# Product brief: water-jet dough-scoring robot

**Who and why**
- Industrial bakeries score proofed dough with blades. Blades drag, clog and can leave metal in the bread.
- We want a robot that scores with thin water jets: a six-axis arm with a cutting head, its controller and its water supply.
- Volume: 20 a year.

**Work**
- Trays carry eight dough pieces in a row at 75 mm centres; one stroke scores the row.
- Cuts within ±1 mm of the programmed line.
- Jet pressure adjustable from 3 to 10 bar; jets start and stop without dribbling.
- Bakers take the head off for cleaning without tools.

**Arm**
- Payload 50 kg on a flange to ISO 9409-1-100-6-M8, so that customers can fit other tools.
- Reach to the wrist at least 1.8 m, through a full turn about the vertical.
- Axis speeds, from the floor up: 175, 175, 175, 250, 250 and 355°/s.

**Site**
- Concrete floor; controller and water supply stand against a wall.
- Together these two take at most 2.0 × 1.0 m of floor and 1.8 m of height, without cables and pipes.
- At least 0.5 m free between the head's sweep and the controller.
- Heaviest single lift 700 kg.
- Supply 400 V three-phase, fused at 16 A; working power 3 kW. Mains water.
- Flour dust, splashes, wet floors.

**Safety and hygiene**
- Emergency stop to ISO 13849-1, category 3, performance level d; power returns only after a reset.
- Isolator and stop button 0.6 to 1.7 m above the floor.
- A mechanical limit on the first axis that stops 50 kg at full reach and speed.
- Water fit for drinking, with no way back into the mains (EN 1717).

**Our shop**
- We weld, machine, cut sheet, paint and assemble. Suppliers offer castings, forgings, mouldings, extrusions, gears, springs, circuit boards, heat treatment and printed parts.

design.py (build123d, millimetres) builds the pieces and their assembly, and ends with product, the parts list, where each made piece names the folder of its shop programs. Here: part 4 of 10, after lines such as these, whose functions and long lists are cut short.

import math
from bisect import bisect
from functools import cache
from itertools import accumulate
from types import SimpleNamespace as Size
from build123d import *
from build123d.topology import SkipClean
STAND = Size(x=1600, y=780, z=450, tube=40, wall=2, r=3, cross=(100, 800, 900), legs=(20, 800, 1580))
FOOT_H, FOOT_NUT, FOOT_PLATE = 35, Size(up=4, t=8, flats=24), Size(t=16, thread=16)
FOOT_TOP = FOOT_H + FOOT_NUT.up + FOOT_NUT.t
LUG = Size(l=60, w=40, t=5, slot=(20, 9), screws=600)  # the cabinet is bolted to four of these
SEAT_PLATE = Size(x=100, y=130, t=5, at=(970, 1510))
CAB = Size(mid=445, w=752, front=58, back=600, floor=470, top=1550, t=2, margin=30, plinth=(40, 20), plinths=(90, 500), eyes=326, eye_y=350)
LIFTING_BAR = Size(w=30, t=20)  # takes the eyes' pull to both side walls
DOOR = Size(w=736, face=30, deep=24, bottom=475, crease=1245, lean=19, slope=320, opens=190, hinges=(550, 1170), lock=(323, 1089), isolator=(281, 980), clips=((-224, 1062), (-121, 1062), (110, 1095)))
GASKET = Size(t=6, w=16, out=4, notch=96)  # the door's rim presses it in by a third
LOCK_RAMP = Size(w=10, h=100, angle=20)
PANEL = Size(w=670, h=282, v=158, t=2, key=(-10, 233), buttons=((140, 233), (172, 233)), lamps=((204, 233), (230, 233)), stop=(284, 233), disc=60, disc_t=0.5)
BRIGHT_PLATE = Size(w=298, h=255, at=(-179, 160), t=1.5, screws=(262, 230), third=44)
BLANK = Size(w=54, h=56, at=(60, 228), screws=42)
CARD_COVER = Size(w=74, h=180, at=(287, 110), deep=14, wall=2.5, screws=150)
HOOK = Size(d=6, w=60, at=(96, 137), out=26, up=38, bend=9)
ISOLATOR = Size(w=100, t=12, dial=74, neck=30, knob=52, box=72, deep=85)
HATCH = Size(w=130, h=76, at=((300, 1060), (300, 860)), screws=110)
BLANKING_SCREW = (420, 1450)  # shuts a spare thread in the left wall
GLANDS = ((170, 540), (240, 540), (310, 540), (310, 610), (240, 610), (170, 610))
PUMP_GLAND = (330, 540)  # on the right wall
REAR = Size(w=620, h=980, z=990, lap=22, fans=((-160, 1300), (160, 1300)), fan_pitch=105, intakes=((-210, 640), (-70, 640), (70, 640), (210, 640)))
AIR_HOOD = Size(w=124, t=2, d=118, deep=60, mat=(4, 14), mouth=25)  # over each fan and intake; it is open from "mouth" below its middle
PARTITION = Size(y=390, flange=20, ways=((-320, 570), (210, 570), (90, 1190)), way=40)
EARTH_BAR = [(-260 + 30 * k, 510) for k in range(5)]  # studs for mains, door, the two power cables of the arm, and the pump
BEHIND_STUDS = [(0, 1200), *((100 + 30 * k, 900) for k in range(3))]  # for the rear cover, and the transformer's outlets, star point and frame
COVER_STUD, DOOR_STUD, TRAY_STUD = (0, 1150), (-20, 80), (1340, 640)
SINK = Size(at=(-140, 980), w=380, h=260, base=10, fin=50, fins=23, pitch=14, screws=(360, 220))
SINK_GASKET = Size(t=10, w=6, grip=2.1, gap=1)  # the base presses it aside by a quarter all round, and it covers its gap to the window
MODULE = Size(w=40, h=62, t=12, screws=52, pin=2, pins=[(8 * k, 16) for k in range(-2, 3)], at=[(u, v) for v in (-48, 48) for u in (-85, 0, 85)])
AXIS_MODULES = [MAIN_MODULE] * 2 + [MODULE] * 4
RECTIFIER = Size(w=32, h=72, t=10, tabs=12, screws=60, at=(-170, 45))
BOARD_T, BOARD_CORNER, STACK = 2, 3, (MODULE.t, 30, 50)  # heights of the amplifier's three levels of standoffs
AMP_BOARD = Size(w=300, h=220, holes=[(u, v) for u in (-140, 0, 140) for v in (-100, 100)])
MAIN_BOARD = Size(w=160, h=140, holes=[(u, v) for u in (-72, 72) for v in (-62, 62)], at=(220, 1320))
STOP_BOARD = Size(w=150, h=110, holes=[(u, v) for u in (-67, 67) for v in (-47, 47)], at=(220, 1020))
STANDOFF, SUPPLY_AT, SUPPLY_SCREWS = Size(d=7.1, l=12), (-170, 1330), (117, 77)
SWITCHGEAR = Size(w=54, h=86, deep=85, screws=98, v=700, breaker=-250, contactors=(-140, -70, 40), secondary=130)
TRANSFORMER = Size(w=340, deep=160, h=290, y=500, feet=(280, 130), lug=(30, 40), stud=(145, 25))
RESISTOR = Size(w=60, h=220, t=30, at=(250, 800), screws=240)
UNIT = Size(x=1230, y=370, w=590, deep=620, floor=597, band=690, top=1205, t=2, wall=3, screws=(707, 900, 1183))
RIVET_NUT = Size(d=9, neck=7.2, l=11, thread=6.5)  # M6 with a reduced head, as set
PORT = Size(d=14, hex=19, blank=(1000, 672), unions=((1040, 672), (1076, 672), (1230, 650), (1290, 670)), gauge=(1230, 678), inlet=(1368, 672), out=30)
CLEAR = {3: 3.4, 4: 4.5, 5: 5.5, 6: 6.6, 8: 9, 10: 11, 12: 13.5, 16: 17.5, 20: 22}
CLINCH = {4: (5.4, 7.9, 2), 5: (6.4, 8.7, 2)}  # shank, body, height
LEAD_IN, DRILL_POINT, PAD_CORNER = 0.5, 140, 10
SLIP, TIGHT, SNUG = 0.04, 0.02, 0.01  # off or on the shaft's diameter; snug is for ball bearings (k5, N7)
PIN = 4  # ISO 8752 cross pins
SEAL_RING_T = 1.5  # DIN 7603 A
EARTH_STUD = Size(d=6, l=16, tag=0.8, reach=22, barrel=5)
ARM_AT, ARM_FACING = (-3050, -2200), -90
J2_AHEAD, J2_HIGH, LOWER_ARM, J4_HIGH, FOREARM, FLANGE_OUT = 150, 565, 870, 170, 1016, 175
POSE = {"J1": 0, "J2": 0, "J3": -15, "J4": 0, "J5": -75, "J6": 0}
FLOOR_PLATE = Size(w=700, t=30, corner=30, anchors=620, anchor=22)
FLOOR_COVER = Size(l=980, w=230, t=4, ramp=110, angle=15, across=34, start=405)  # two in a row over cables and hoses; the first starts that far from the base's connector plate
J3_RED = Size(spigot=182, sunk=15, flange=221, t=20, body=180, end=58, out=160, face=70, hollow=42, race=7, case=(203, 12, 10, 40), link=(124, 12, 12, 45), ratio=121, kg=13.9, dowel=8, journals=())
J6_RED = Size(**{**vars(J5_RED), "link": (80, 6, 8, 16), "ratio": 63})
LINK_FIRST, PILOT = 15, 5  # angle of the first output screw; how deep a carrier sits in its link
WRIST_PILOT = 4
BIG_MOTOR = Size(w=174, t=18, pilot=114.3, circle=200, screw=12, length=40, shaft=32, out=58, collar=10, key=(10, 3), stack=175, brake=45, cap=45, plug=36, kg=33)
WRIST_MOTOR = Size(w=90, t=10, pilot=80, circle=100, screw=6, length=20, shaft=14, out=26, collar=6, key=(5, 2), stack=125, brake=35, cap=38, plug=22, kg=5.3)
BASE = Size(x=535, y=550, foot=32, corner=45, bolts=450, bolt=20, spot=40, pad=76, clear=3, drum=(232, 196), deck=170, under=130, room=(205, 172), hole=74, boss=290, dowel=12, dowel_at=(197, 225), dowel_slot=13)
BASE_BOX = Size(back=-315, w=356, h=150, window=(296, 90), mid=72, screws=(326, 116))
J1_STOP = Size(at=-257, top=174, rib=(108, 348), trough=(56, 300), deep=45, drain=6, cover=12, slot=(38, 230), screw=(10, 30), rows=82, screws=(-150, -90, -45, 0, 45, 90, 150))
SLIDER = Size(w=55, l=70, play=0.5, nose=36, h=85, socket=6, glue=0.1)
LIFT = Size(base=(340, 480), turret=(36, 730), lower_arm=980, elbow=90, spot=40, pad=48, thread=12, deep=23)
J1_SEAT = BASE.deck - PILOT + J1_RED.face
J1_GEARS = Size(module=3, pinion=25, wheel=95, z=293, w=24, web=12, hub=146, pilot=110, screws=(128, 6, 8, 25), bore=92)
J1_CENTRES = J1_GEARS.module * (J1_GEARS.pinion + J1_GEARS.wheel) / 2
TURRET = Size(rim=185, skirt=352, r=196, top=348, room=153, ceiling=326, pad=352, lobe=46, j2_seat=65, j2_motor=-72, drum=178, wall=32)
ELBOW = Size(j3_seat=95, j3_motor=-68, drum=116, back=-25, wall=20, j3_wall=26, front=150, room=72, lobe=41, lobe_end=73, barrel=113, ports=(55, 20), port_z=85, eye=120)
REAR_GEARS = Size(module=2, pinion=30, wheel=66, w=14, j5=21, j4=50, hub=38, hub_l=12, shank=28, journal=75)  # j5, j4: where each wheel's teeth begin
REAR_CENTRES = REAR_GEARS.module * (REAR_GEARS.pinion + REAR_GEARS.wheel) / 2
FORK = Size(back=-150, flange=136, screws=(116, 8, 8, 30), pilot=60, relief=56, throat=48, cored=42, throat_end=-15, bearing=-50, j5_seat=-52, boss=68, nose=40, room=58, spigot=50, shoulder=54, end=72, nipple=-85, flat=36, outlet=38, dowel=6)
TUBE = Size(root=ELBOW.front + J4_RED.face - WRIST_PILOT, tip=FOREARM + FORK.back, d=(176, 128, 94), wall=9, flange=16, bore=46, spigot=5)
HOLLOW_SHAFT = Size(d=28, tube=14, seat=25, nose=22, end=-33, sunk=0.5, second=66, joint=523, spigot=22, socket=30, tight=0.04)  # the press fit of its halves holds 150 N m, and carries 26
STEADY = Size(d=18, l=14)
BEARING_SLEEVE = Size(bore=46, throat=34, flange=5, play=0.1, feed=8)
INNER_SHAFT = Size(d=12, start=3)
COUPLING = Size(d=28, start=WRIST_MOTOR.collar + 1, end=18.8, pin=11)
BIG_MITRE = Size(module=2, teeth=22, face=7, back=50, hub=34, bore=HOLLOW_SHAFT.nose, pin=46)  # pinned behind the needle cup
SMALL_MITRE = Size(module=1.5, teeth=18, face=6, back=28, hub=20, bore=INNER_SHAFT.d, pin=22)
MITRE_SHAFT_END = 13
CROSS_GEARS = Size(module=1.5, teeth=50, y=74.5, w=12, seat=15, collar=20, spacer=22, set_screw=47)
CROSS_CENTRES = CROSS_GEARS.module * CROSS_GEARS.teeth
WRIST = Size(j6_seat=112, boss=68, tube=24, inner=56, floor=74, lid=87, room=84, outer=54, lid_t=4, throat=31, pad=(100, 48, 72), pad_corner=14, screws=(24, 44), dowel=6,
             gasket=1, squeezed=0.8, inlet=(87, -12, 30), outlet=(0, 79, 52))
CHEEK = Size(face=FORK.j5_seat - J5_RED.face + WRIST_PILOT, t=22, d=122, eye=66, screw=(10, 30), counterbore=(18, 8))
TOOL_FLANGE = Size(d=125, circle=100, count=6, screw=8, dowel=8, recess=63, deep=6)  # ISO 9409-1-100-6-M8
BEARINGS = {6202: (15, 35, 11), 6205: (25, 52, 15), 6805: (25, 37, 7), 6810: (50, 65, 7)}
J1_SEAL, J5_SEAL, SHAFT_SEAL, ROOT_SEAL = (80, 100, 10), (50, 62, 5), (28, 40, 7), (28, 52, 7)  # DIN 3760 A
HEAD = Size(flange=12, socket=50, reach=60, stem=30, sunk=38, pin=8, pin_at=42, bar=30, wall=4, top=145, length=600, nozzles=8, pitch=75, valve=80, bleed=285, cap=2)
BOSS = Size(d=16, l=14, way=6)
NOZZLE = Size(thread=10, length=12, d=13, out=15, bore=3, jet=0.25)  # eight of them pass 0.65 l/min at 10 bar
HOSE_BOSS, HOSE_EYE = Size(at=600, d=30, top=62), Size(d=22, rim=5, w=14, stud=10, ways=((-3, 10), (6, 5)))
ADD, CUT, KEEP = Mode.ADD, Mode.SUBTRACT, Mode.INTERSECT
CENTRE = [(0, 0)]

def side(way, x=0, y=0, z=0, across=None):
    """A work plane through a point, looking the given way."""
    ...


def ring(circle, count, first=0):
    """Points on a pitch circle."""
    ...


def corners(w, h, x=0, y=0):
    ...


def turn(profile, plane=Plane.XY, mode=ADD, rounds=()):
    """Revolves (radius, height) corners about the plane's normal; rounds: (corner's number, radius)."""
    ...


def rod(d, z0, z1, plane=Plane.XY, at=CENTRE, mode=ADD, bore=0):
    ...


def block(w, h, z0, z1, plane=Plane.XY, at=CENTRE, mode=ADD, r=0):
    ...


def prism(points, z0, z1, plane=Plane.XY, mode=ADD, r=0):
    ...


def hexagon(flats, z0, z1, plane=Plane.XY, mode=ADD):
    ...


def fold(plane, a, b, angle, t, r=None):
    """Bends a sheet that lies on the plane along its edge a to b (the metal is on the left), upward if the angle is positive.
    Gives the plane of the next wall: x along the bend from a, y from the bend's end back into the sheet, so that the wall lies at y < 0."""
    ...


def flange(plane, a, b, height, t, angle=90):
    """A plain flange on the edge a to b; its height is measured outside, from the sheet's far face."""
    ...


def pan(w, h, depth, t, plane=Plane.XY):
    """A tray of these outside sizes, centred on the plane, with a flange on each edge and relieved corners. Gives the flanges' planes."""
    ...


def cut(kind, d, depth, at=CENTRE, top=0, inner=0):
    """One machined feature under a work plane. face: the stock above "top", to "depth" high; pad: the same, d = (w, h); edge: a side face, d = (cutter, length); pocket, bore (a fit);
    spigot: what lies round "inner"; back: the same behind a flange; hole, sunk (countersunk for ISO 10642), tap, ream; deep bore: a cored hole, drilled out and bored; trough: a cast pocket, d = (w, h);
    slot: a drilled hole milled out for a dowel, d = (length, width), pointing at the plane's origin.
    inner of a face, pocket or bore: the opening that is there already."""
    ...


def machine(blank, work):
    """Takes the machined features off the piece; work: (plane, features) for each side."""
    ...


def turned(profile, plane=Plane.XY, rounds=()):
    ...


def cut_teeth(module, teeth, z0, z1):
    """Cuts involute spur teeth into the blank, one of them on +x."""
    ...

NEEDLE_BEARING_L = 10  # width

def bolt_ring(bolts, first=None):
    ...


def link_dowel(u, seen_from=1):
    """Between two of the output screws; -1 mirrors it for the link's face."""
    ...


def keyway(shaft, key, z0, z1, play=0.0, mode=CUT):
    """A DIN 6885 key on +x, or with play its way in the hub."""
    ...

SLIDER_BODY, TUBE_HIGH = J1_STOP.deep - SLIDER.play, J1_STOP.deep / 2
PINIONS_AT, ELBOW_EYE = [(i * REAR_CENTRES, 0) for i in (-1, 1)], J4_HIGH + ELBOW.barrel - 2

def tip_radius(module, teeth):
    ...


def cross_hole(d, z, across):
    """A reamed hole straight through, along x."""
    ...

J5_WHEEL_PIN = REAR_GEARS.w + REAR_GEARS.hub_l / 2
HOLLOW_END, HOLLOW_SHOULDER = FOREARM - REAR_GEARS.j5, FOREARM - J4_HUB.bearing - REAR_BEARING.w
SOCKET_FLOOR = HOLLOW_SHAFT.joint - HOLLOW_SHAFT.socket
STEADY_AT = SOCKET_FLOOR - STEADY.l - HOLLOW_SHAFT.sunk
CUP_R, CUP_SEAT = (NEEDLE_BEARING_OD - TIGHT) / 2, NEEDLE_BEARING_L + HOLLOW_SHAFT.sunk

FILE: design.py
HOLLOW_SHAFT_PROFILE = [(CUP_R, -HOLLOW_SHAFT.end, LEAD_IN), ((HOLLOW_SHAFT.nose + TIGHT) / 2, -HOLLOW_SHAFT.end, LEAD_IN), ((HOLLOW_SHAFT.nose + TIGHT) / 2, BIG_MITRE.back),
                        ((HOLLOW_SHAFT.seat + SNUG) / 2, BIG_MITRE.back, LEAD_IN), ((HOLLOW_SHAFT.seat + SNUG) / 2, BIG_MITRE.back + BEARINGS[6205][2]),
                        (HOLLOW_SHAFT.d / 2, BIG_MITRE.back + BEARINGS[6205][2]), (HOLLOW_SHAFT.d / 2, HOLLOW_SHAFT.joint), (HOLLOW_SHAFT.spigot / 2, HOLLOW_SHAFT.joint, LEAD_IN),
                        (HOLLOW_SHAFT.spigot / 2, SOCKET_FLOOR), ((STEADY.d - TIGHT) / 2, SOCKET_FLOOR, LEAD_IN), ((STEADY.d - TIGHT) / 2, STEADY_AT), (HOLLOW_SHAFT.tube / 2, STEADY_AT),
                        (HOLLOW_SHAFT.tube / 2, HOLLOW_SHAFT.second + NEEDLE_BEARING_L), (CUP_R, HOLLOW_SHAFT.second + NEEDLE_BEARING_L)]
HOLLOW_SHAFT_WORK = [cross_hole(PIN, BIG_MITRE.pin, HOLLOW_SHAFT.nose)]
# Its rear half is pressed in once the steady bearing sits behind the socket.
SPIGOT_R = (HOLLOW_SHAFT.spigot + HOLLOW_SHAFT.tight) / 2
REAR_SHAFT_PROFILE = [(HOLLOW_SHAFT.tube / 2, SOCKET_FLOOR + LEAD_IN), (SPIGOT_R, SOCKET_FLOOR + LEAD_IN, LEAD_IN), (SPIGOT_R, HOLLOW_SHAFT.joint), (HOLLOW_SHAFT.d / 2, HOLLOW_SHAFT.joint),
                      (HOLLOW_SHAFT.d / 2, HOLLOW_SHOULDER, LEAD_IN), ((HOLLOW_SHAFT.seat + SNUG) / 2, HOLLOW_SHOULDER), ((HOLLOW_SHAFT.seat + SNUG) / 2, HOLLOW_END, LEAD_IN),
                      (CUP_R, HOLLOW_END, LEAD_IN), (CUP_R, HOLLOW_END - CUP_SEAT), (HOLLOW_SHAFT.tube / 2, HOLLOW_END - CUP_SEAT)]
REAR_SHAFT_WORK = [cross_hole(PIN, HOLLOW_END - J5_WHEEL_PIN, HOLLOW_SHAFT.seat)]


def make_hollow_shaft():
    with BuildPart() as shaft:
        turn(HOLLOW_SHAFT_PROFILE)
        machine(shaft.part, HOLLOW_SHAFT_WORK)
    return shaft.part


def make_rear_hollow_shaft():
    with BuildPart() as shaft:
        turn(REAR_SHAFT_PROFILE)
        machine(shaft.part, REAR_SHAFT_WORK)
    return shaft.part


# Between the front bearing's outer ring and the forearm's spigot: it takes the mitre gear's thrust, and its seal keeps the grease in the wrist.
SLEEVE_START, SLEEVE_END = BIG_MITRE.back + BEARINGS[6205][2], -FORK.back - TUBE.spigot - BEARING_SLEEVE.play
SLEEVE_R, SLEEVE_SEAL = BEARINGS[6205][1] / 2 - 0.05, SLEEVE_END - SHAFT_SEAL[2]
BEARING_SLEEVE_PROFILE = [(BEARING_SLEEVE.bore / 2, SLEEVE_START, LEAD_IN), (SLEEVE_R, SLEEVE_START, LEAD_IN), (SLEEVE_R, SLEEVE_END - BEARING_SLEEVE.flange),
                          (FORK.pilot / 2 - SLIP, SLEEVE_END - BEARING_SLEEVE.flange, LEAD_IN), (FORK.pilot / 2 - SLIP, SLEEVE_END, LEAD_IN), (SHAFT_SEAL[1] / 2, SLEEVE_END, LEAD_IN),
                          (SHAFT_SEAL[1] / 2, SLEEVE_SEAL), (BEARING_SLEEVE.throat / 2, SLEEVE_SEAL), (BEARING_SLEEVE.throat / 2, SLEEVE_START + 30), (BEARING_SLEEVE.bore / 2, SLEEVE_START + 30)]
BEARING_SLEEVE_WORK = [(side("+X", SLEEVE_R, z=-FORK.nipple), [cut("hole", BEARING_SLEEVE.feed, 6)])]


def make_bearing_sleeve():
    with BuildPart() as sleeve:
        turn(BEARING_SLEEVE_PROFILE)
        machine(sleeve.part, BEARING_SLEEVE_WORK)
    return sleeve.part


INNER_END = FOREARM - INNER_SHAFT.start
INNER_SHAFT_WORK = [cross_hole(PIN, z, INNER_SHAFT.d) for z in (SMALL_MITRE.pin, FOREARM - COUPLING.pin)]


def make_inner_shaft():
    with BuildPart() as shaft:
        rod(INNER_SHAFT.d, MITRE_SHAFT_END, INNER_END)
        machine(shaft.part, INNER_SHAFT_WORK)
    return shaft.part


COUPLING_PROFILE = [(WRIST_MOTOR.shaft / 2, COUPLING.start, LEAD_IN), (COUPLING.d / 2, COUPLING.start, LEAD_IN), (COUPLING.d / 2, COUPLING.end - ELBOW.back, LEAD_IN),
                    ((INNER_SHAFT.d + TIGHT) / 2, COUPLING.end - ELBOW.back, LEAD_IN), ((INNER_SHAFT.d + TIGHT) / 2, WRIST_MOTOR.out + 1), (WRIST_MOTOR.shaft / 2, WRIST_MOTOR.out + 1)]
COUPLING_WORK = [(side("+Y", y=COUPLING.d / 2, z=COUPLING.pin - ELBOW.back), [cut("ream", PIN, COUPLING.d + 2)])]


def make_coupling():
    with BuildPart() as sleeve:
        turn(COUPLING_PROFILE)
        machine(sleeve.part, COUPLING_WORK)
        keyway(WRIST_MOTOR.shaft, WRIST_MOTOR.key, 0, COUPLING.end - ELBOW.back, 0.03)
    return sleeve.part


CROSS_TIP = tip_radius(CROSS_GEARS.module, CROSS_GEARS.teeth)
CROSS_SHAFT_PROFILE = [(0, MITRE_SHAFT_END), (SMALL_MITRE.bore / 2, MITRE_SHAFT_END, LEAD_IN), (SMALL_MITRE.bore / 2, SMALL_MITRE.back), ((CROSS_GEARS.seat + SNUG) / 2, SMALL_MITRE.back, LEAD_IN),
                       ((CROSS_GEARS.seat + SNUG) / 2, FORK.end), (CROSS_GEARS.collar / 2, FORK.end), (CROSS_GEARS.collar / 2, CROSS_GEARS.y), (CROSS_TIP, CROSS_GEARS.y, LEAD_IN),
                       (CROSS_TIP, CROSS_GEARS.y + CROSS_GEARS.w, LEAD_IN), (0, CROSS_GEARS.y + CROSS_GEARS.w)]
CROSS_SHAFT_WORK = [cross_hole(PIN, SMALL_MITRE.pin, SMALL_MITRE.bore)]


def make_cross_shaft():
    with BuildPart() as shaft:
        turn(CROSS_SHAFT_PROFILE)
        machine(shaft.part, CROSS_SHAFT_WORK)
        cut_teeth(CROSS_GEARS.module, CROSS_GEARS.teeth, CROSS_GEARS.y, CROSS_GEARS.y + CROSS_GEARS.w)
    return shaft.part


FLANGE_T = FLANGE_OUT - WRIST.j6_seat - J6_RED.face  # over the carrier
TOOL_SCREWS, TOOL_DOWEL = ring(TOOL_FLANGE.circle, TOOL_FLANGE.count, 30), ring(TOOL_FLANGE.circle, 1)
TOOL_FLANGE_PROFILE = [(0, -FLANGE_T), (J6_RED.out / 2, -FLANGE_T), (J6_RED.out / 2, -FLANGE_T - WRIST_PILOT, LEAD_IN), (TOOL_FLANGE.d / 2, -FLANGE_T - WRIST_PILOT, 1), (TOOL_FLANGE.d / 2, 0, 1),
                       (TOOL_FLANGE.recess / 2, 0, LEAD_IN), (TOOL_FLANGE.recess / 2, -TOOL_FLANGE.deep), (0, -TOOL_FLANGE.deep)]
FLANGE_SUNK = 8.5
TOOL_FLANGE_WORK = [(side("+Z"), [cut("pocket", 14, FLANGE_SUNK, bolt_ring(J6_RED.link, LINK_FIRST)), cut("hole", CLEAR[8], FLANGE_T - FLANGE_SUNK + 1, bolt_ring(J6_RED.link, LINK_FIRST), -FLANGE_SUNK),
                                  cut("tap", TOOL_FLANGE.screw, FLANGE_T + WRIST_PILOT + 3, TOOL_SCREWS), cut("ream", TOOL_FLANGE.dowel, 9, TOOL_DOWEL),
                                  cut("ream", J6_RED.dowel, FLANGE_T + 2, link_dowel(J6_RED))])]


def make_tool_flange():
    with BuildPart() as disc:
        turn(TOOL_FLANGE_PROFILE)
        machine(disc.part, TOOL_FLANGE_WORK)
    return disc.part


# ---------------------------------------------------------------- Cutting head, with z = 0 on the tool flange
ADAPTER_PROFILE = [(0, 1 - TOOL_FLANGE.deep), ((TOOL_FLANGE.recess - SLIP) / 2, 1 - TOOL_FLANGE.deep, LEAD_IN), ((TOOL_FLANGE.recess - SLIP) / 2, 0), (TOOL_FLANGE.d / 2, 0, 1), (TOOL_FLANGE.d / 2, HEAD.flange, 1),
                   (HEAD.socket / 2, HEAD.flange), (HEAD.socket / 2, HEAD.reach, 1), (HEAD.stem / 2, HEAD.reach, 1), (HEAD.stem / 2, HEAD.reach - HEAD.sunk), (0, HEAD.reach - HEAD.sunk)]
ADAPTER_WORK = [(side("+Z", z=HEAD.flange), [cut("hole", CLEAR[8], HEAD.flange + 1, TOOL_SCREWS), cut("ream", TOOL_FLANGE.dowel, HEAD.flange + 2, TOOL_DOWEL)]), cross_hole(HEAD.pin, HEAD.pin_at, HEAD.socket)]
STEM_PROFILE = [(0, HEAD.reach - HEAD.sunk), ((HEAD.stem - SLIP) / 2, HEAD.reach - HEAD.sunk, 1), ((HEAD.stem - SLIP) / 2, HEAD.reach + 3), (11, HEAD.reach + 7), (11, HEAD.top), (0, HEAD.top)]
STEM_WORK = [cross_hole(HEAD.pin, HEAD.pin_at, HEAD.stem)]
NOZZLES_AT = [(0, (k - (HEAD.nozzles - 1) / 2) * HEAD.pitch) for k in range(HEAD.nozzles)]
MANIFOLD_WORK = [(side("+Z", z=HEAD.bar / 2), [cut("hole", BOSS.way, HEAD.wall + 1, NOZZLES_AT)]), (side("-Z", z=-HEAD.bar / 2), [cut("hole", BOSS.way, HEAD.wall + 1, [(0, -HEAD.valve), (0, -HEAD.bleed)])])]
BOSS_WORK = [(side("+Z", z=BOSS.l), [cut("tap", NOZZLE.thread, BOSS.l + 4)])]
BOSS_TOP = HEAD.bar / 2 + BOSS.l + SEAL_RING_T  # where a nozzle or the valve bears
NOZZLE_PROFILE = [(NOZZLE.bore / 2, -NOZZLE.length), (NOZZLE.thread / 2, -NOZZLE.length, 0.8), (NOZZLE.thread / 2, 0), (NOZZLE.d / 2, 0), (NOZZLE.d / 2, NOZZLE.out - 7), (2, NOZZLE.out),
                  (NOZZLE.jet / 2, NOZZLE.out), (NOZZLE.jet / 2, NOZZLE.out - 1.5), (NOZZLE.bore / 2, NOZZLE.out - 2)]


def make_head_adapter():
    with BuildPart() as adapter:
        turn(ADAPTER_PROFILE)
        machine(adapter.part, ADAPTER_WORK)
    return adapter.part


def make_head_stem():
    with BuildPart() as stem:
        turn(STEM_PROFILE)
        machine(stem.part, STEM_WORK)
    return stem.part


def make_manifold():
    with BuildPart() as bar:
        block(HEAD.bar, HEAD.bar, -HEAD.length / 2, HEAD.length / 2, side("+Y"), r=HEAD.wall)
        block(HEAD.bar - 2 * HEAD.wall, HEAD.bar - 2 * HEAD.wall, -HEAD.length / 2, HEAD.length / 2, side("+Y"), mode=CUT)
        machine(bar.part, MANIFOLD_WORK)
    return bar.part


def make_manifold_boss():
    with BuildPart() as boss:
        rod(BOSS.d, 0, BOSS.l)
        machine(boss.part, BOSS_WORK)
    return boss.part


def make_manifold_cap():
    with BuildPart() as cap:
        block(HEAD.bar - 2, HEAD.bar - 2, 0, HEAD.cap, r=HEAD.wall)
        rod(NOZZLE.thread, 0, HEAD.cap, mode=CUT)  # for a brush, through the boss
    return cap.part


def make_nozzle():
    with BuildPart() as nozzle:
        turn(NOZZLE_PROFILE)
        hexagon(NOZZLE.d + 1, 0, 6)
        rod(NOZZLE.bore, 0, 6, mode=CUT)
    return nozzle.part


def make_bleed_valve():
    """On top of the bar: it lets the air out when the head is filled, so that the jets start and stop with the valve."""
    with BuildPart() as valve:
        turn([(0, -NOZZLE.length), (NOZZLE.thread / 2, -NOZZLE.length, 0.8), (NOZZLE.thread / 2, 0), (4, 0), (4, 10), (7, 10), (7, 17, 1), (0, 17)])
        hexagon(NOZZLE.d + 1, 0, 6)
    return valve.part


def make_lock_pin():
    return turned([(0, -HEAD.socket - 8), ((HEAD.pin - SLIP) / 2, -HEAD.socket - 8, 1), ((HEAD.pin - SLIP) / 2, 0), (7, 0), (7, 12), (13, 16), (13, 22, 1), (4, 22), (4, 26), (0, 26)])


def make_head_valve():
    """Screws into the manifold; the hose comes in along -z."""
    with BuildPart() as valve:
        turn([(2, -NOZZLE.length), (NOZZLE.thread / 2, -NOZZLE.length, 0.8), (NOZZLE.thread / 2, 0), (11, 0), (11, 26), (8, 26), (8, 44), (5, 44), (5, 30), (2, 30)])
        rod(20, 5, 44, side("+X", z=15))
    return valve.part


EYE_HIGH = HOSE_EYE.d / 2 + HOSE_EYE.rim + 3


def make_hose_eye():
    """A clamp whose rubber insert grips hose and valve lead; they pass along x."""
    e, middle = HOSE_EYE, side("+X", z=EYE_HIGH)
    with BuildPart() as eye:
        turn([(0, -e.stud), (4, -e.stud, 0.6), (4, 0), (8, 0), (8, e.rim + 2), (0, e.rim + 2)])
        rod(e.d + 2 * e.rim, -e.w / 2, e.w / 2, middle)
        for up, d in e.ways:
            rod(d, -e.w / 2, e.w / 2, middle, [(0, up)], CUT)
    return eye.part


# ---------------------------------------------------------------- Connector plate of the base
ROBOT_PLUG = Size(w=43, h=73, deep=72, base=93, window=(35, 65), screws=(32, 83), at=(-66, 0, 66), cables=(16, 19, 21))  # housing size 10 B: signals, J3 to J6, J1 and J2
BATTERY_BOX = Size(w=52, h=72, deep=42, at=-134, screws=82)
PLATE_T, HOSE_WAY, PLATE_STUDS, TEE_APART = 4, (130, 0), ((-100, 30), (104, 30)), 22  # the water keeps to the far end from the encoders, and a leak runs out under the base


def make_connector_plate():
    p = ROBOT_PLUG
    with BuildPart() as plate:
        block(BASE_BOX.screws[0] + 20, BASE_BOX.screws[1] + 20, 0, PLATE_T, r=8)
        rod(CLEAR[6], 0, PLATE_T, at=corners(*BASE_BOX.screws), mode=CUT)
        block(*p.window, 0, PLATE_T, at=[(x, 0) for x in p.at], mode=CUT, r=2)
        rod(8, 0, PLATE_T, at=[(BATTERY_BOX.at, 0)], mode=CUT)
        rod(PORT.d + 0.3, 0, PLATE_T, at=[HOSE_WAY], mode=CUT)
        rod(EARTH_STUD.d, 0, PLATE_T, at=PLATE_STUDS, mode=CUT)
        rod(4, 0, PLATE_T, at=PLUG_SCREWS, mode=CUT)
    return plate.part


PLUG_SCREWS = [p for x in ROBOT_PLUG.at for p in corners(*ROBOT_PLUG.screws, x)] + [(BATTERY_BOX.at, j * BATTERY_BOX.screws / 2) for j in (-1, 1)]


def make_robot_connector(cable):
    """Panel base, insert, and the hood with its gland and two locking levers."""
    p = ROBOT_PLUG
    with BuildPart() as connector:
        block(p.w, p.h, 0, p.deep, r=6)
        fillet(connector.edges().group_by(Axis.Z)[-1], 4)
        block(p.w, p.base, 0, 4, r=4)
        block(18, p.h + 16, 16, 40, r=3)
        rod(CLEAR[4], 0, 4, at=corners(*p.screws), mode=CUT)
        rod(cable + 10, p.deep, p.deep + 22, bore=cable)
        block(p.window[0] - 1, p.window[1] - 1, -14, 0, r=4)
    return connector.part


def make_battery_box():
    b = BATTERY_BOX
    with BuildPart() as box:
        block(b.w, b.h, 0, b.deep, r=6)
        fillet(box.edges().group_by(Axis.Z)[-1], 4)
        block(b.w - 10, b.screws + 12, 0, 4, r=4)
        rod(CLEAR[4], 0, 4, at=[(0, j * b.screws / 2) for j in (-1, 1)], mode=CUT)
    return box.part


def make_hose_tee():
    """A bulkhead fitting with two hose sockets outside and one inside."""
    sockets = [(0, j * TEE_APART / 2) for j in (-1, 1)]
    with BuildPart() as tee:
        rod(PORT.d, -18, 0)
        hexagon(PORT.hex, 0, 6)
        block(17, TEE_APART + 17, 6, 32, r=8)
        rod(7, -18, 14, mode=CUT)
        block(7, TEE_APART + 7, 10, 20, mode=CUT, r=3)
        rod(10, 20, 32, at=sockets, mode=CUT)
        rod(10, -18, -8, mode=CUT)
    return tee.part


# ---------------------------------------------------------------- Where the arm's links lie
def on(frame, way, x=0, y=0, z=0, spin=0):
    return frame * side(way, x, y, z).location * Rot(0, 0, spin)


def spots(frame, points, z=0, flip=False):
    return [frame * Pos(x, y, z) * Rot(180 * flip, 0, 0) for x, y in points]


def facing_in(frame, at, z):
    """The place of a stud whose head lies flush in the face at z."""
    return frame * Pos(*at, z) * Rot(180, 0, 0)


def across(frame, z, start):
    """The place of a cross pin that lies along x at height z, from x = start."""
    return on(frame, "+X", start, 0, z)


BASE_AT = Pos(*ARM_AT, FLOOR_PLATE.t) * Rot(0, 0, ARM_FACING)
TURRET_AT = BASE_AT * Rot(0, 0, POSE["J1"])
LOWER_AT = TURRET_AT * Pos(J2_AHEAD, 0, J2_HIGH) * Rot(0, POSE["J2"], 0)
ELBOW_AT = LOWER_AT * Pos(0, 0, LOWER_ARM) * Rot(0, -POSE["J3"], 0)
FOREARM_AT = ELBOW_AT * Pos(0, 0, J4_HIGH) * Rot(POSE["J4"], 0, 0)
FORK_AT = FOREARM_AT * Pos(FOREARM, 0, 0)
WRIST_AT = FORK_AT * Rot(0, -POSE["J5"], 0)
TOOL_AT = on(WRIST_AT, "+X", FLANGE_OUT, spin=POSE["J6"])
MANIFOLD_AT = TOOL_AT * Pos(0, 0, HEAD.top + HEAD.bar / 2) * Rot(0, 0, 90)
J1_AT = on(TURRET_AT, "-Z", z=J1_SEAT)
J2_AT = on(TURRET_AT, "+Y", J2_AHEAD, TURRET.j2_seat, J2_HIGH)
J3_AT, J3_OUT = on(ELBOW_AT, "+Y", y=ELBOW.j3_seat), on(LOWER_AT, "+Y", 0, ELBOW.j3_seat, LOWER_ARM)
J4_AT = on(ELBOW_AT, "+X", ELBOW.front, z=J4_HIGH)
J5_AT, J5_OUT = on(FORK_AT, "-Y", y=FORK.j5_seat), on(WRIST_AT, "-Y", y=FORK.j5_seat)
J6_AT = on(WRIST_AT, "+X", WRIST.j6_seat)
M1_AT = on(TURRET_AT, "-Z", -J1_CENTRES, z=TURRET.pad, spin=180)
M2_AT = on(TURRET_AT, "+Y", J2_AHEAD, TURRET.j2_motor, J2_HIGH, 90)
M3_AT = on(ELBOW_AT, "+Y", y=ELBOW.j3_motor, spin=90)
M4_AT, M5_AT, M6_AT = (on(ELBOW_AT, "+X", ELBOW.back, y, J4_HIGH) for y in (-REAR_CENTRES, REAR_CENTRES, 0))
VALVE_AT = on(MANIFOLD_AT, "-Z", 0, HEAD.valve, -BOSS_TOP)
CHEEK_AT = on(WRIST_AT, "-Y", y=CHEEK.face)
BLEED_AT = on(MANIFOLD_AT, "-Z", 0, HEAD.bleed, -BOSS_TOP)
PLUGS_AT = [on(MANIFOLD_AT, out, y=j * (HEAD.length / 2 + HEAD.cap + BOSS.l + SEAL_RING_T)) for out, j in (("+Y", 1), ("-Y", -1))]
EYES_AT = [FOREARM_AT * Pos(HOSE_BOSS.at, 0, HOSE_BOSS.top), ELBOW_AT * Pos(ELBOW.eye, 0, ELBOW_EYE), CHEEK_AT * Pos(CHEEK.eye, 0, CHEEK.t - 2)]
J1_OUT, J2_OUT = on(BASE_AT, "-Z", z=J1_SEAT), on(LOWER_AT, "+Y", y=TURRET.j2_seat)
J4_OUT, J6_OUT = on(FOREARM_AT, "+X", ELBOW.front), TOOL_AT * Pos(0, 0, WRIST.j6_seat - FLANGE_OUT)

J2_BACK, J3_BACK, LID_AT = on(TURRET_AT, "-Y", J2_AHEAD, TURRET.j2_motor, J2_HIGH), on(ELBOW_AT, "-Y", y=ELBOW.j3_motor), on(WRIST_AT, "+Y", y=WRIST.lid + WRIST.squeezed)
STOP_COVER_AT = BASE_AT * Pos(J1_STOP.at, 0, J1_STOP.top)
SLIDER_AT = STOP_COVER_AT * Pos(0, 0, -J1_STOP.deep)
CRUSH_TUBES_AT = [on(SLIDER_AT, out, y=j * (SLIDER.l / 2 - SLIDER.socket), z=TUBE_HIGH) for out, j in (("+Y", 1), ("-Y", -1))]
ARM_EYES_AT = [BASE_AT * Pos(x, y, BASE.foot - 2) * Rot(0, 0, math.degrees(math.atan2(y, x))) for x, y in corners(*LIFT.base)] + [TURRET_AT * Pos(LIFT.turret[0], 0, LIFT.turret[1]) * Rot(0, 0, 90)]
PLATE_AT = on(BASE_AT, "-X", BASE_BOX.back, z=BASE_BOX.mid, spin=180)
COVER_HIGH = FLOOR_COVER.t * (2 - math.cos(math.radians(FLOOR_COVER.angle))) + FLOOR_COVER.ramp * math.sin(math.radians(FLOOR_COVER.angle))
FLOOR_COVERS_AT = [side("-Z", ARM_AT[0] - FLOOR_COVER.across, ARM_AT[1] - BASE_BOX.back + FLOOR_COVER.start + (k + 0.5) * FLOOR_COVER.l, COVER_HIGH, "+Y").location for k in (0, 1)]
PLATE_STUDS_AT = [facing_in(PLATE_AT, at, PLATE_T) for at in PLATE_STUDS]
BRACKET_AT = TURRET_AT * Pos(0, 0, TURRET.pad + BIG_MOTOR.t)
GUIDE_AT = J3_AT * Pos(0, 0, J3_RED.t)

# Each gear is turned so that its teeth fall into the gaps of the one before.
J1_MESH, REAR_MESH = Rot(0, 0, 180 / J1_GEARS.pinion), Rot(0, 0, 180 / REAR_GEARS.pinion)
J5_SPIN = 180 / BIG_MITRE.teeth
J6_SPIN = 180 / SMALL_MITRE.teeth - 180 / CROSS_GEARS.teeth
INNER_SPIN = 180 + POSE["J5"] + 180 / SMALL_MITRE.teeth
HOLLOW_AT, INNER_AT = on(FORK_AT, "-X"), on(FORK_AT, "-X", spin=INNER_SPIN)
CUPS_AT = [HOLLOW_AT * Pos(0, 0, HOLLOW_SHAFT.sunk - HOLLOW_SHAFT.end), HOLLOW_AT * Pos(0, 0, HOLLOW_END - HOLLOW_SHAFT.sunk) * Rot(180, 0, 0), HOLLOW_AT * Pos(0, 0, HOLLOW_SHAFT.second)]
COUPLING_AT = M6_AT * Rot(0, 0, 90 - INNER_SPIN)
J5_MITRE_AT, J6_MITRE_AT = on(FORK_AT, "-Y", spin=J5_SPIN), on(WRIST_AT, "+X", CROSS_CENTRES, spin=J6_SPIN)
CROSS_1_AT, CROSS_2_AT = on(WRIST_AT, "+Y"), on(WRIST_AT, "+Y", CROSS_CENTRES, spin=180 / CROSS_GEARS.teeth)


# ---------------------------------------------------------------- The stand
def square_tube(length, w=STAND.tube, h=STAND.tube, wall=STAND.wall, mitred=False, work=()):
    """Along x, about its middle; w is its size along y."""
    with BuildPart() as tube:
        block(w, h, -length / 2, length / 2, side("+X"), r=STAND.r)
        block(w - 2 * wall, h - 2 * wall, -length / 2, length / 2, side("+X"), mode=CUT, r=max(STAND.r - wall, 0))
        if mitred:
            prism([(-length / 2, -w / 2), (length / 2, -w / 2), (length / 2 - w, w / 2), (w - length / 2, w / 2)], -h, h, mode=KEEP)
        if work:
            machine(tube.part, work)
    return tube.part


RAIL_Z = STAND.z - STAND.tube / 2
CROSS_L, LEG_L = STAND.y - 2 * STAND.tube, STAND.z - STAND.tube - FOOT_TOP - FOOT_PLATE.t
LEGS = [(x, y) for x in STAND.legs for y in (STAND.tube / 2, STAND.y - STAND.tube / 2)]


def make_long_rail():
    return square_tube(STAND.x, mitred=True)


def make_end_rail():
    return square_tube(STAND.y, mitred=True)


def make_cross_rail():
    return square_tube(CROSS_L)


def make_leg():
    return square_tube(LEG_L)


def plate(w, h, t, holes=(), r=2):
    """A flat plate about its middle; holes: (diameter, points) or ((w, h), points)."""
    with BuildPart() as flat:
        block(w, h, 0, t, r=r)
        pierce(holes, t)
    return flat.part


def pierce(holes, t, plane=Plane.XY):
    for size, at in holes:
        if isinstance(size, tuple):
            block(*size, 0, t, plane, at, CUT, r=min(min(size) / 2 - 0.5, 6))
        else:
            rod(size, 0, t, plane, at, CUT)


def bar(length, w, t, work, r=0):
    """Solid, along x, on z = 0."""
    with BuildPart() as solid:
        block(length, w, 0, t, r=r)
        machine(solid.part, work)
    return solid.part


FOOT_PLATE_WORK = [(side("+Z", z=FOOT_PLATE.t), [cut("tap", FOOT_PLATE.thread, FOOT_PLATE.t + 5)])]


def make_foot_plate():
    return bar(STAND.tube, STAND.tube, FOOT_PLATE.t, FOOT_PLATE_WORK, STAND.r)


def make_cabinet_lug():
    return plate(LUG.l, LUG.w, LUG.t, [(LUG.slot, CENTRE)])


def make_seat_plate():
    return plate(SEAT_PLATE.x, SEAT_PLATE.y, SEAT_PLATE.t)


# ---------------------------------------------------------------- The cabinet, with x = 0 in its middle
LEAN = math.tan(math.radians(DOOR.lean))
BEND_BACK = 2 * CAB.t * math.tan(math.radians(DOOR.lean / 2))  # from the crease to where its bend begins
FRAME_CREASE = DOOR.crease - (CAB.front - DOOR.face) * math.tan(math.radians(DOOR.lean / 2))
WALL_CREASE = FRAME_CREASE - BEND_BACK / 2
WALL_FOOT, WALL_TOP = CAB.floor + CAB.t, CAB.top - CAB.t
ROOF_FRONT = CAB.front + CAB.t + (WALL_TOP - WALL_CREASE) * LEAN
FRAME_SLOPE = (WALL_TOP - WALL_CREASE) / math.cos(math.radians(DOOR.lean))
REAR_SCREWS = [(i * (REAR.w + REAR.lap) / 2, REAR.z + k * (REAR.h - 40) / 3) for i in (-1, 1) for k in (-1.5, -0.5, 0.5, 1.5)]
HATCH_SCREWS = [(y + i * HATCH.screws / 2, z) for y, z in HATCH.at for i in (-1, 1)]


def seen_on(plane, points):
    return [tuple(plane.to_local_coords(Vector(p)))[:2] for p in points]


def make_wrapper():
    """Back and both sides."""
    t, half, back = CAB.t, CAB.w / 2 - 2 * CAB.t, side("-Y", y=CAB.back)
    outline = [(CAB.back - 2 * t, WALL_FOOT), (CAB.front + t, WALL_FOOT), (CAB.front + t, WALL_CREASE), (ROOF_FRONT, WALL_TOP), (CAB.back - 2 * t, WALL_TOP)]
    with BuildPart() as wrapper:
        block(2 * half, WALL_TOP - WALL_FOOT, 0, t, back, [(0, (WALL_TOP + WALL_FOOT) / 2)])
        pierce([((REAR.w, REAR.h), [(0, REAR.z)]), (CLINCH[5][0], REAR_SCREWS)], t, back)
        right, left = fold(back, (half, WALL_FOOT), (half, WALL_TOP), 90, t), fold(back, (-half, WALL_TOP), (-half, WALL_FOOT), 90, t)
        for wall, holes in ((right, [(32.2, [PUMP_GLAND])]), (left, [(32.2, GLANDS), ((HATCH.h - 26, HATCH.w - 44), HATCH.at), (CLINCH[4][0], [*HATCH_SCREWS, BLANKING_SCREW])])):
            prism(seen_on(wall, [(0, y, z) for y, z in outline]), 0, t, wall)
            pierce([(size, seen_on(wall, [(0, y, z) for y, z in at])) for size, at in holes], t, wall)
    return wrapper.part


ROOF_Y, FLOOR_Y = (ROOF_FRONT + CAB.back) / 2, (CAB.front + CAB.back) / 2
TRANSFORMER_FEET = corners(*TRANSFORMER.feet)


def make_roof():
    return plate(CAB.w, CAB.back - ROOF_FRONT, CAB.t, [(CLEAR[12], [(i * CAB.eyes, CAB.eye_y - ROOF_Y) for i in (-1, 1)])])


def make_cabinet_floor():
    return plate(CAB.w, CAB.back - CAB.front, CAB.t, [(CLEAR[8], [(x, y + TRANSFORMER.y - FLOOR_Y) for x, y in TRANSFORMER_FEET])])


PLINTH_WORK = [(side("+Z", z=CAB.plinth[1]), [cut("tap", 8, CAB.plinth[1] + 3, [(i * LUG.screws / 2, 0) for i in (-1, 1)])])]
LIFTING_BAR_L, LIFTING_BAR_WORK = CAB.w - 2 * CAB.t, [(side("+Z", z=LIFTING_BAR.t), [cut("tap", 12, LIFTING_BAR.t + 4, [(i * CAB.eyes, 0) for i in (-1, 1)])])]


def make_plinth():
    return bar(CAB.w, *CAB.plinth, PLINTH_WORK)


def make_lifting_bar():
    return bar(LIFTING_BAR_L, LIFTING_BAR.w, LIFTING_BAR.t, LIFTING_BAR_WORK)


def make_lock_ramp():
    return plate(LOCK_RAMP.w, LOCK_RAMP.h, CAB.t, r=1)


def make_front_frame():
    t, half, m, face = CAB.t, CAB.w / 2, CAB.margin, side("+Y", y=CAB.front, across="-X")
    top = FRAME_CREASE - BEND_BACK
    with BuildPart() as frame:
        prism([(-half, WALL_FOOT), (half, WALL_FOOT), (half, top), (half - m, top), (half - m, WALL_FOOT + m), (m - half, WALL_FOOT + m), (m - half, top), (-half, top)], 0, t, face)
        slope = fold(face, (half, top), (half - m, top), DOOR.lean, t)
        fold(face, (m - half, top), (-half, top), DOOR.lean, t)
        prism([(0, 0), (m, 0), (m, m - FRAME_SLOPE), (CAB.w - m, m - FRAME_SLOPE), (CAB.w - m, 0), (CAB.w, 0), (CAB.w, -FRAME_SLOPE), (0, -FRAME_SLOPE)], 0, t, slope)
    return frame.part


GASKET_GAP = 0.2  # each U's end to the crease
GASKET_UPRIGHT, GASKET_SLOPE = FRAME_CREASE - GASKET_GAP - DOOR.bottom + GASKET.out, FRAME_SLOPE - 2


def gasket(high, hinges=()):
    """A U of foam that is open toward the crease, at y = 0, and notched at the hinges."""
    half, w = DOOR.w / 2 + GASKET.out, GASKET.w
    with BuildPart() as foam:
        prism([(-half, 0), (w - half, 0), (w - half, high - w), (half - w, high - w), (half - w, 0), (half, 0), (half, high), (-half, high)], 0, GASKET.t)
        for y in hinges:
            block(2 * GASKET.out, GASKET.notch, 0, GASKET.t, at=[(half, y)], mode=CUT)
    return foam.part


def make_lower_gasket():
    return gasket(GASKET_UPRIGHT, [FRAME_CREASE - z for z in DOOR.hinges])


def make_upper_gasket():
    return gasket(GASKET_SLOPE)


def shifted(points, at):
    return [(x + at[0], y + at[1]) for x, y in points]


def pair(apart, at, upright=False):
    return shifted([(0, i * apart / 2) if upright else (i * apart / 2, 0) for i in (-1, 1)], at)


BRIGHT_X, BRIGHT_Y = (v / 2 for v in BRIGHT_PLATE.screws)
BRIGHT_SCREWS = shifted([(BRIGHT_X, 0), *((x, j * y) for j in (-1, 1) for x, y in ((BRIGHT_X, BRIGHT_Y), (-BRIGHT_PLATE.third, BRIGHT_Y), (-BRIGHT_X, BRIGHT_PLATE.third)))], BRIGHT_PLATE.at)
BLANK_SCREWS, CARD_SCREWS, HOOK_FEET = pair(BLANK.screws, BLANK.at), pair(CARD_COVER.screws, CARD_COVER.at, True), pair(HOOK.w, HOOK.at)
DOOR_AT = side("-Y", CAB.mid, DOOR.face).location
PANEL_AT = Pos(CAB.mid, DOOR.face, DOOR.crease) * Rot(90 - DOOR.lean, 0, 0)
FRAME_SLOPE_AT = Pos(CAB.mid, CAB.front, FRAME_CREASE) * Rot(90 - DOOR.lean, 0, 0)
PANEL_WINDOWS = [((200, 170), [BRIGHT_PLATE.at]), ((40, 90), [CARD_COVER.at])]


def make_door():
    # Its corners and the slots at the crease are welded shut and ground
    t, half, face = CAB.t, DOOR.w / 2 - 2 * CAB.t, side("+Y", y=DOOR.face, across="-X")
    low, top, long, gap = DOOR.bottom + 2 * t, DOOR.crease - BEND_BACK, DOOR.slope - BEND_BACK - 2 * t, 5
    front, sloped = side("-Y", y=DOOR.face + t), Plane(Pos(-CAB.mid, 0, 0) * PANEL_AT).offset(-t)
    with BuildPart() as door:
        block(2 * half, top - low - t, 0, t, face, [(0, (top + low + t) / 2)])
        block(2 * (half - t), t, 0, t, face, [(0, low + t / 2)])
        slope = fold(face, (half, top), (-half, top), DOOR.lean, t)
        block(2 * half, long - t, 0, t, slope, [(half, (t - long) / 2)])
        block(2 * (half - t), t, 0, t, slope, [(half, t / 2 - long)])
        for plane, a, b in ((face, (t - half, low), (half - t, low)), (face, (half, low + t), (half, top - gap)), (face, (-half, top - gap), (-half, low + t)),
                            (slope, (t, -long), (2 * half - t, -long)), (slope, (0, -gap), (0, t - long)), (slope, (2 * half, t - long), (2 * half, -gap))):
            flange(plane, a, b, DOOR.deep, t)
        pierce([(ISOLATOR.neck + 0.3, [DOOR.isolator]), (CLEAR[6], DOOR.clips)], t, front)
        with BuildSketch(front) as lock_hole:
            with Locations(DOOR.lock):
                Circle(19.2 / 2)
                Rectangle(20, 16.2, mode=KEEP)
        extrude(lock_hole.sketch, t, front.z_dir, mode=CUT)
        pierce([*PANEL_WINDOWS, ((194, 50), [(216, PANEL.stop[1])]), ((44, 54), [PANEL.key]), (CLINCH[4][0], BRIGHT_SCREWS + BLANK_SCREWS), (CLEAR[4], CARD_SCREWS), (EARTH_STUD.d, [DOOR_STUD])], t, sloped)
    return door.part


def make_operator_panel():
    holes = [*PANEL_WINDOWS, (22.3, [PANEL.key, PANEL.stop]), ((3.6, 4), shifted([PANEL.key], (0, 11.4))), (16.2, PANEL.buttons + PANEL.lamps), (CLEAR[4], BRIGHT_SCREWS + BLANK_SCREWS + CARD_SCREWS), (HOOK.d + 0.2, HOOK_FEET)]
    return plate(PANEL.w, PANEL.h, PANEL.t, [(size, shifted(at, (0, -PANEL.v))) for size, at in holes], 3)


def make_bright_plate():
    return plate(BRIGHT_PLATE.w, BRIGHT_PLATE.h, BRIGHT_PLATE.t, [(CLEAR[4], shifted(BRIGHT_SCREWS, [-v for v in BRIGHT_PLATE.at]))])


def make_meter_blank():
    return plate(BLANK.w, BLANK.h, CAB.t, [(CLEAR[4], pair(BLANK.screws, (0, 0)))])


def make_card_cover():
    c, bosses = CARD_COVER, pair(CARD_COVER.screws, (0, 0), True)
    with BuildPart() as cover:
        block(c.w, c.h, 0, c.deep, r=3)
        fillet(cover.edges().group_by(Axis.Z)[-1], 2)
        block(c.w - 2 * c.wall, c.h - 2 * c.wall, 0, c.deep - c.wall, mode=CUT, r=1)
        rod(10, 0, c.deep - c.wall, at=bosses, bore=3)
    return cover.part


def make_hook():
    """For the teach pendant: two legs out of the panel, bent up and joined."""
    h = HOOK
    with BuildPart() as hook:
        with BuildLine() as path:
            FilletPolyline((-h.w / 2, 0, 0), (-h.w / 2, 0, h.out), (-h.w / 2, h.up, h.out), (h.w / 2, h.up, h.out), (h.w / 2, 0, h.out), (h.w / 2, 0, 0), radius=h.bend)
        with BuildSketch(side("+Z", -h.w / 2)):
            Circle(h.d / 2)
        sweep(path=path.wire())
    return hook.part


def make_hatch():
    return plate(HATCH.w, HATCH.h, CAB.t, [(CLEAR[4], pair(HATCH.screws, (0, 0)))], 4)


FAN_SCREWS = [p for at in REAR.fans for p in corners(REAR.fan_pitch, REAR.fan_pitch, *at)]
INTAKE_SCREWS = [p for at in REAR.intakes for p in corners(REAR.fan_pitch, REAR.fan_pitch, *at)]


def make_rear_cover():
    grille = [((2 * math.sqrt(54 ** 2 - y * y) - 6, 4), [(u, v + y) for u, v in REAR.fans + REAR.intakes]) for y in range(-49, 50, 7)]  # 4 wide, since the blades run close behind
    holes = [(CLEAR[5], REAR_SCREWS), (CLEAR[5], FAN_SCREWS), (CLINCH[5][0], INTAKE_SCREWS), (EARTH_STUD.d, [COVER_STUD]), *grille]
    return plate(REAR.w + 2 * REAR.lap, REAR.h + 2 * REAR.lap, CAB.t, [(size, shifted(at, (0, -REAR.z))) for size, at in holes], 6)


SINK_SCREWS, RESISTOR_SCREWS = corners(*SINK.screws, *SINK.at), pair(RESISTOR.screws, RESISTOR.at, True)
GEAR_AT = [(u, SWITCHGEAR.v) for u in (SWITCHGEAR.breaker, *SWITCHGEAR.contactors)]
GEAR_SCREWS = [p for at in GEAR_AT for p in pair(SWITCHGEAR.screws, at, True)]
SECONDARY_AT = (SWITCHGEAR.secondary, SWITCHGEAR.v)
SECONDARY_SCREWS = pair(SWITCHGEAR.screws, SECONDARY_AT, True)
POSTS = shifted(MAIN_BOARD.holes, MAIN_BOARD.at) + shifted(STOP_BOARD.holes, STOP_BOARD.at)
INSIDE_AT = side("-Y", CAB.mid, PARTITION.y).location


def make_partition():
    """Carries the electronics in front, and parts them from the ventilated room behind."""
    t, high = CAB.t, WALL_TOP - WALL_FOOT
    with BuildPart() as wall:
        pan(CAB.w - 2 * t, high, PARTITION.flange, t, side("+Y", 0, PARTITION.y, WALL_FOOT + high / 2))
        pierce([((SINK.w - 50, SINK.h + 2 * SINK_GASKET.gap), [SINK.at]), (CLINCH[5][0], SINK_SCREWS), (CLINCH[4][0], GEAR_SCREWS + SECONDARY_SCREWS + RESISTOR_SCREWS), (STANDOFF.d, POSTS),
                (CLEAR[3], corners(*SUPPLY_SCREWS, *SUPPLY_AT)), (PARTITION.way, PARTITION.ways), (EARTH_STUD.d, EARTH_BAR + BEHIND_STUDS)], t, side("-Y", y=PARTITION.y + t))
    return wall.part


def make_sink_gasket():
    g = SINK_GASKET
    with BuildPart() as foam:
        block(SINK.w + 2 * g.w, SINK.h + 2 * g.w, 0, g.t, r=4)
        block(SINK.w - 2 * g.grip, SINK.h - 2 * g.grip, 0, g.t, mode=CUT)
    return foam.part


RECTIFIER_SCREWS = pair(RECTIFIER.screws, RECTIFIER.at, True)
FINS = [(k - (SINK.fins - 1) / 2) * SINK.pitch for k in range(SINK.fins)]
SINK_SECTION = [(SINK.w / 2, 0), (SINK.w / 2, SINK.base), (-SINK.w / 2, SINK.base), (-SINK.w / 2, 0),
                *(p for u in FINS for p in ((u - 2.5, 0), (u - 1.5, -SINK.fin), (u + 1.5, -SINK.fin), (u + 2.5, 0)))]
MODULE_SCREWS = [p for at in MODULE.at for p in pair(MODULE.screws, at, True)]
SINK_WORK = [(side("+Z", z=SINK.base), [cut("hole", CLEAR[5], SINK.base + 1, corners(*SINK.screws)), cut("tap", 4, 7.2, [*AMP_BOARD.holes, *MODULE_SCREWS, *RECTIFIER_SCREWS])])]


def make_heat_sink():
    with BuildPart() as sink:
        prism(SINK_SECTION, -SINK.h / 2, SINK.h / 2, side("-Y"))
        machine(sink.part, SINK_WORK)
    return sink.part


def board(b, *holes):
    return plate(b.w, b.h, BOARD_T, [(4.3, b.holes), *holes], BOARD_CORNER)


def make_power_board():
    return board(AMP_BOARD, *((m.pin, [(u + x, v + math.copysign(y, v)) for x, y in m.pins]) for m, (u, v) in zip(AXIS_MODULES, MODULE.at)))


def make_link_board():
    return board(AMP_BOARD)


def make_control_board():
    return board(AMP_BOARD)


def make_main_board():
    return board(MAIN_BOARD)


def make_stop_board():
    return board(STOP_BOARD)


# ---------------------------------------------------------------- Bought parts of the controller
def make_air_hood():
    """A filter mat across the opening, and a hood before it that is open only at its foot."""
    h, inner = AIR_HOOD, AIR_HOOD.d - 2 * AIR_HOOD.t
    with BuildPart() as hood:
        block(h.w, h.w, 0, h.t, r=5)
        rod(h.d, 0, h.deep)
        rod(inner, 0, h.mat[0], mode=CUT)
        rod(inner, h.mat[1], h.deep - h.t, mode=CUT)
        block(h.w, h.w / 2, h.mat[1], h.deep - h.t, at=[(0, -h.mouth - h.w / 4)], mode=CUT)
        rod(CLEAR[5], 0, h.t, at=corners(REAR.fan_pitch, REAR.fan_pitch), mode=CUT)
    return hood.part


def make_rectifier():
    r = RECTIFIER
    with BuildPart() as bridge:
        block(r.w, r.h, 0, r.t, r=2)
        block(0.8, 6.3, r.t, r.t + r.tabs, at=[(-10, -9), (-10, 0), (-10, 9), (10, -6), (10, 6)])
        rod(CLEAR[4], 0, r.t, at=pair(r.screws, (0, 0), True), mode=CUT)
    return bridge.part


def make_power_module(m):
    with BuildPart() as module:
        block(m.w, m.h, 0, 5, r=2)
        block(m.w, m.screws - 10, 5, m.t, r=1)
        rod(CLEAR[4], 0, 5, at=pair(m.screws, (0, 0), True), mode=CUT)
    return module.part


def make_stud_standoff(length):
    with BuildPart() as post:
        hexagon(7, 0, length)
        rod(4, -6, 0)
        rod(4, length - 8, length, mode=CUT)
    return post.part


def make_switchgear():
    """A three-pole breaker, contactor or motor starter, with a row of terminals at each end."""
    s = SWITCHGEAR
    with BuildPart() as unit:
        block(s.w, s.h, 0, s.deep - 25, r=2)
        block(s.w, s.h / 2, s.deep - 25, s.deep, r=2)
        block(20, s.screws + 10, 0, 4, r=3)
        rod(CLEAR[4], 0, 4, at=pair(s.screws, (0, 0), True), mode=CUT)
        rod(7, s.deep - 31, s.deep - 25, at=[(u, j * (s.h / 2 - 10)) for u in (-17, 0, 17) for j in (-1, 1)], mode=CUT)
    return unit.part


def make_transformer():
    t = TRANSFORMER
    with BuildPart() as transformer:
        block(t.w, t.deep, 0, 12, r=4)
        block(t.w, 70, 12, t.h)
        block(96, t.deep - 10, 70, t.h - 60, at=[(k * 112, 0) for k in (-1, 0, 1)], r=25)
        block(220, 40, t.h, t.h + 22, r=2)
        rod(8, 0, 12, at=TRANSFORMER_FEET, mode=CUT)
        block(t.lug[0], CAB.t, t.h, t.h + t.lug[1], at=[(t.stud[0], CAB.t / 2)])
        rod(EARTH_STUD.d, 0, CAB.t, side("+Y", t.stud[0], 0, t.h + t.stud[1]), mode=CUT)
    return transformer.part


def make_resistor():
    r = RESISTOR
    with BuildPart() as resistor:
        block(r.w, r.h, 0, r.t, r=2)
        block(r.w - 20, r.screws + 14, 0, 3, r=3)
        rod(CLEAR[4], 0, 3, at=pair(r.screws, (0, 0), True), mode=CUT)
    return resistor.part


def make_isolator_plate():
    i = ISOLATOR
    with BuildPart() as front:
        block(i.w, i.w, 0, i.t, r=3)
        chamfer(front.edges().group_by(Axis.Z)[-1], 1.5)
        rod(i.dial, i.t, i.t + 3)
        rod(i.neck, -14, 0)
        rod(12.1, -14, i.t + 3, mode=CUT)
    return front.part


def make_isolator_knob():
    i = ISOLATOR
    with BuildPart() as knob:
        block(18, i.dial - 6, i.t + 12, i.t + 40, r=8)
        fillet(knob.edges().group_by(Axis.Z)[-1], 4)
        rod(i.knob, i.t + 3.2, i.t + 14)
        rod(12, -40, i.t + 4)
    return knob.part


def make_isolator_switch():
    i = ISOLATOR
    with BuildPart() as contacts:
        block(i.box, i.box, -i.deep, -CAB.t, r=5)
        rod(i.neck, -15, 0, mode=CUT)
        rod(12.1, -41, 0, mode=CUT)
    return contacts.part


def make_square_button():
    with BuildPart() as button:
        block(27, 27, 0, 6, r=2)
        block(22, 22, 3, 6, mode=CUT, r=1)
        rod(16, -34, 0)
    return button.part


def make_button_lens():
    with BuildPart() as lens:
        block(21.6, 21.6, 3, 10, r=1)
        fillet(lens.edges().group_by(Axis.Z)[-1], 0.8)
    return lens.part


def make_cable_saddle():
    with BuildPart() as saddle:
        block(16, 46, 0, 14, at=[(0, 15)], r=2)
        block(20, 24, 0, 11, at=[(0, 22)], mode=CUT)
        rod(6, 0, 14, mode=CUT)
    return saddle.part


# ---------------------------------------------------------------- The water unit, about its upright middle line
POST_X, POST_Y = UNIT.w / 2 - UNIT.t - STAND.tube / 2, UNIT.deep / 2 - UNIT.t - STAND.tube / 2
POST_FOOT, POST_TOP = STAND.z + FOOT_TOP + FOOT_PLATE.t, UNIT.top - UNIT.t
POST_L, POST_MID, TOP_RAIL_L = POST_TOP - POST_FOOT, (POST_TOP + POST_FOOT) / 2, 2 * POST_X - STAND.tube
POST_WORK = [(plane, [cut("hole", RIVET_NUT.d, UNIT.wall + 1, [(z - POST_MID, 0) for z in UNIT.screws])]) for plane in (side("+Z", z=STAND.tube / 2), side("+Y", y=STAND.tube / 2))]
TOP_RAIL_WORK = [(side("-Y", y=-STAND.tube / 2), [cut("hole", RIVET_NUT.d, UNIT.wall + 1)])]
PANEL_H, PANEL_MID = POST_TOP - UNIT.band - 3, (POST_TOP + UNIT.band) / 2
UNIT_AT = Pos(UNIT.x, UNIT.y, 0)
TRAY_TOP = UNIT.floor + UNIT.t
PORTS = [PORT.blank, *PORT.unions, PORT.gauge, PORT.inlet]
FRONT_SCREWS = [(i * POST_X, z - PANEL_MID) for i in (-1, 1) for z in UNIT.screws] + [(0, UNIT.screws[-1] - PANEL_MID)]
SIDE_SCREWS = [(i * POST_Y, z - PANEL_MID) for i in (-1, 1) for z in UNIT.screws]
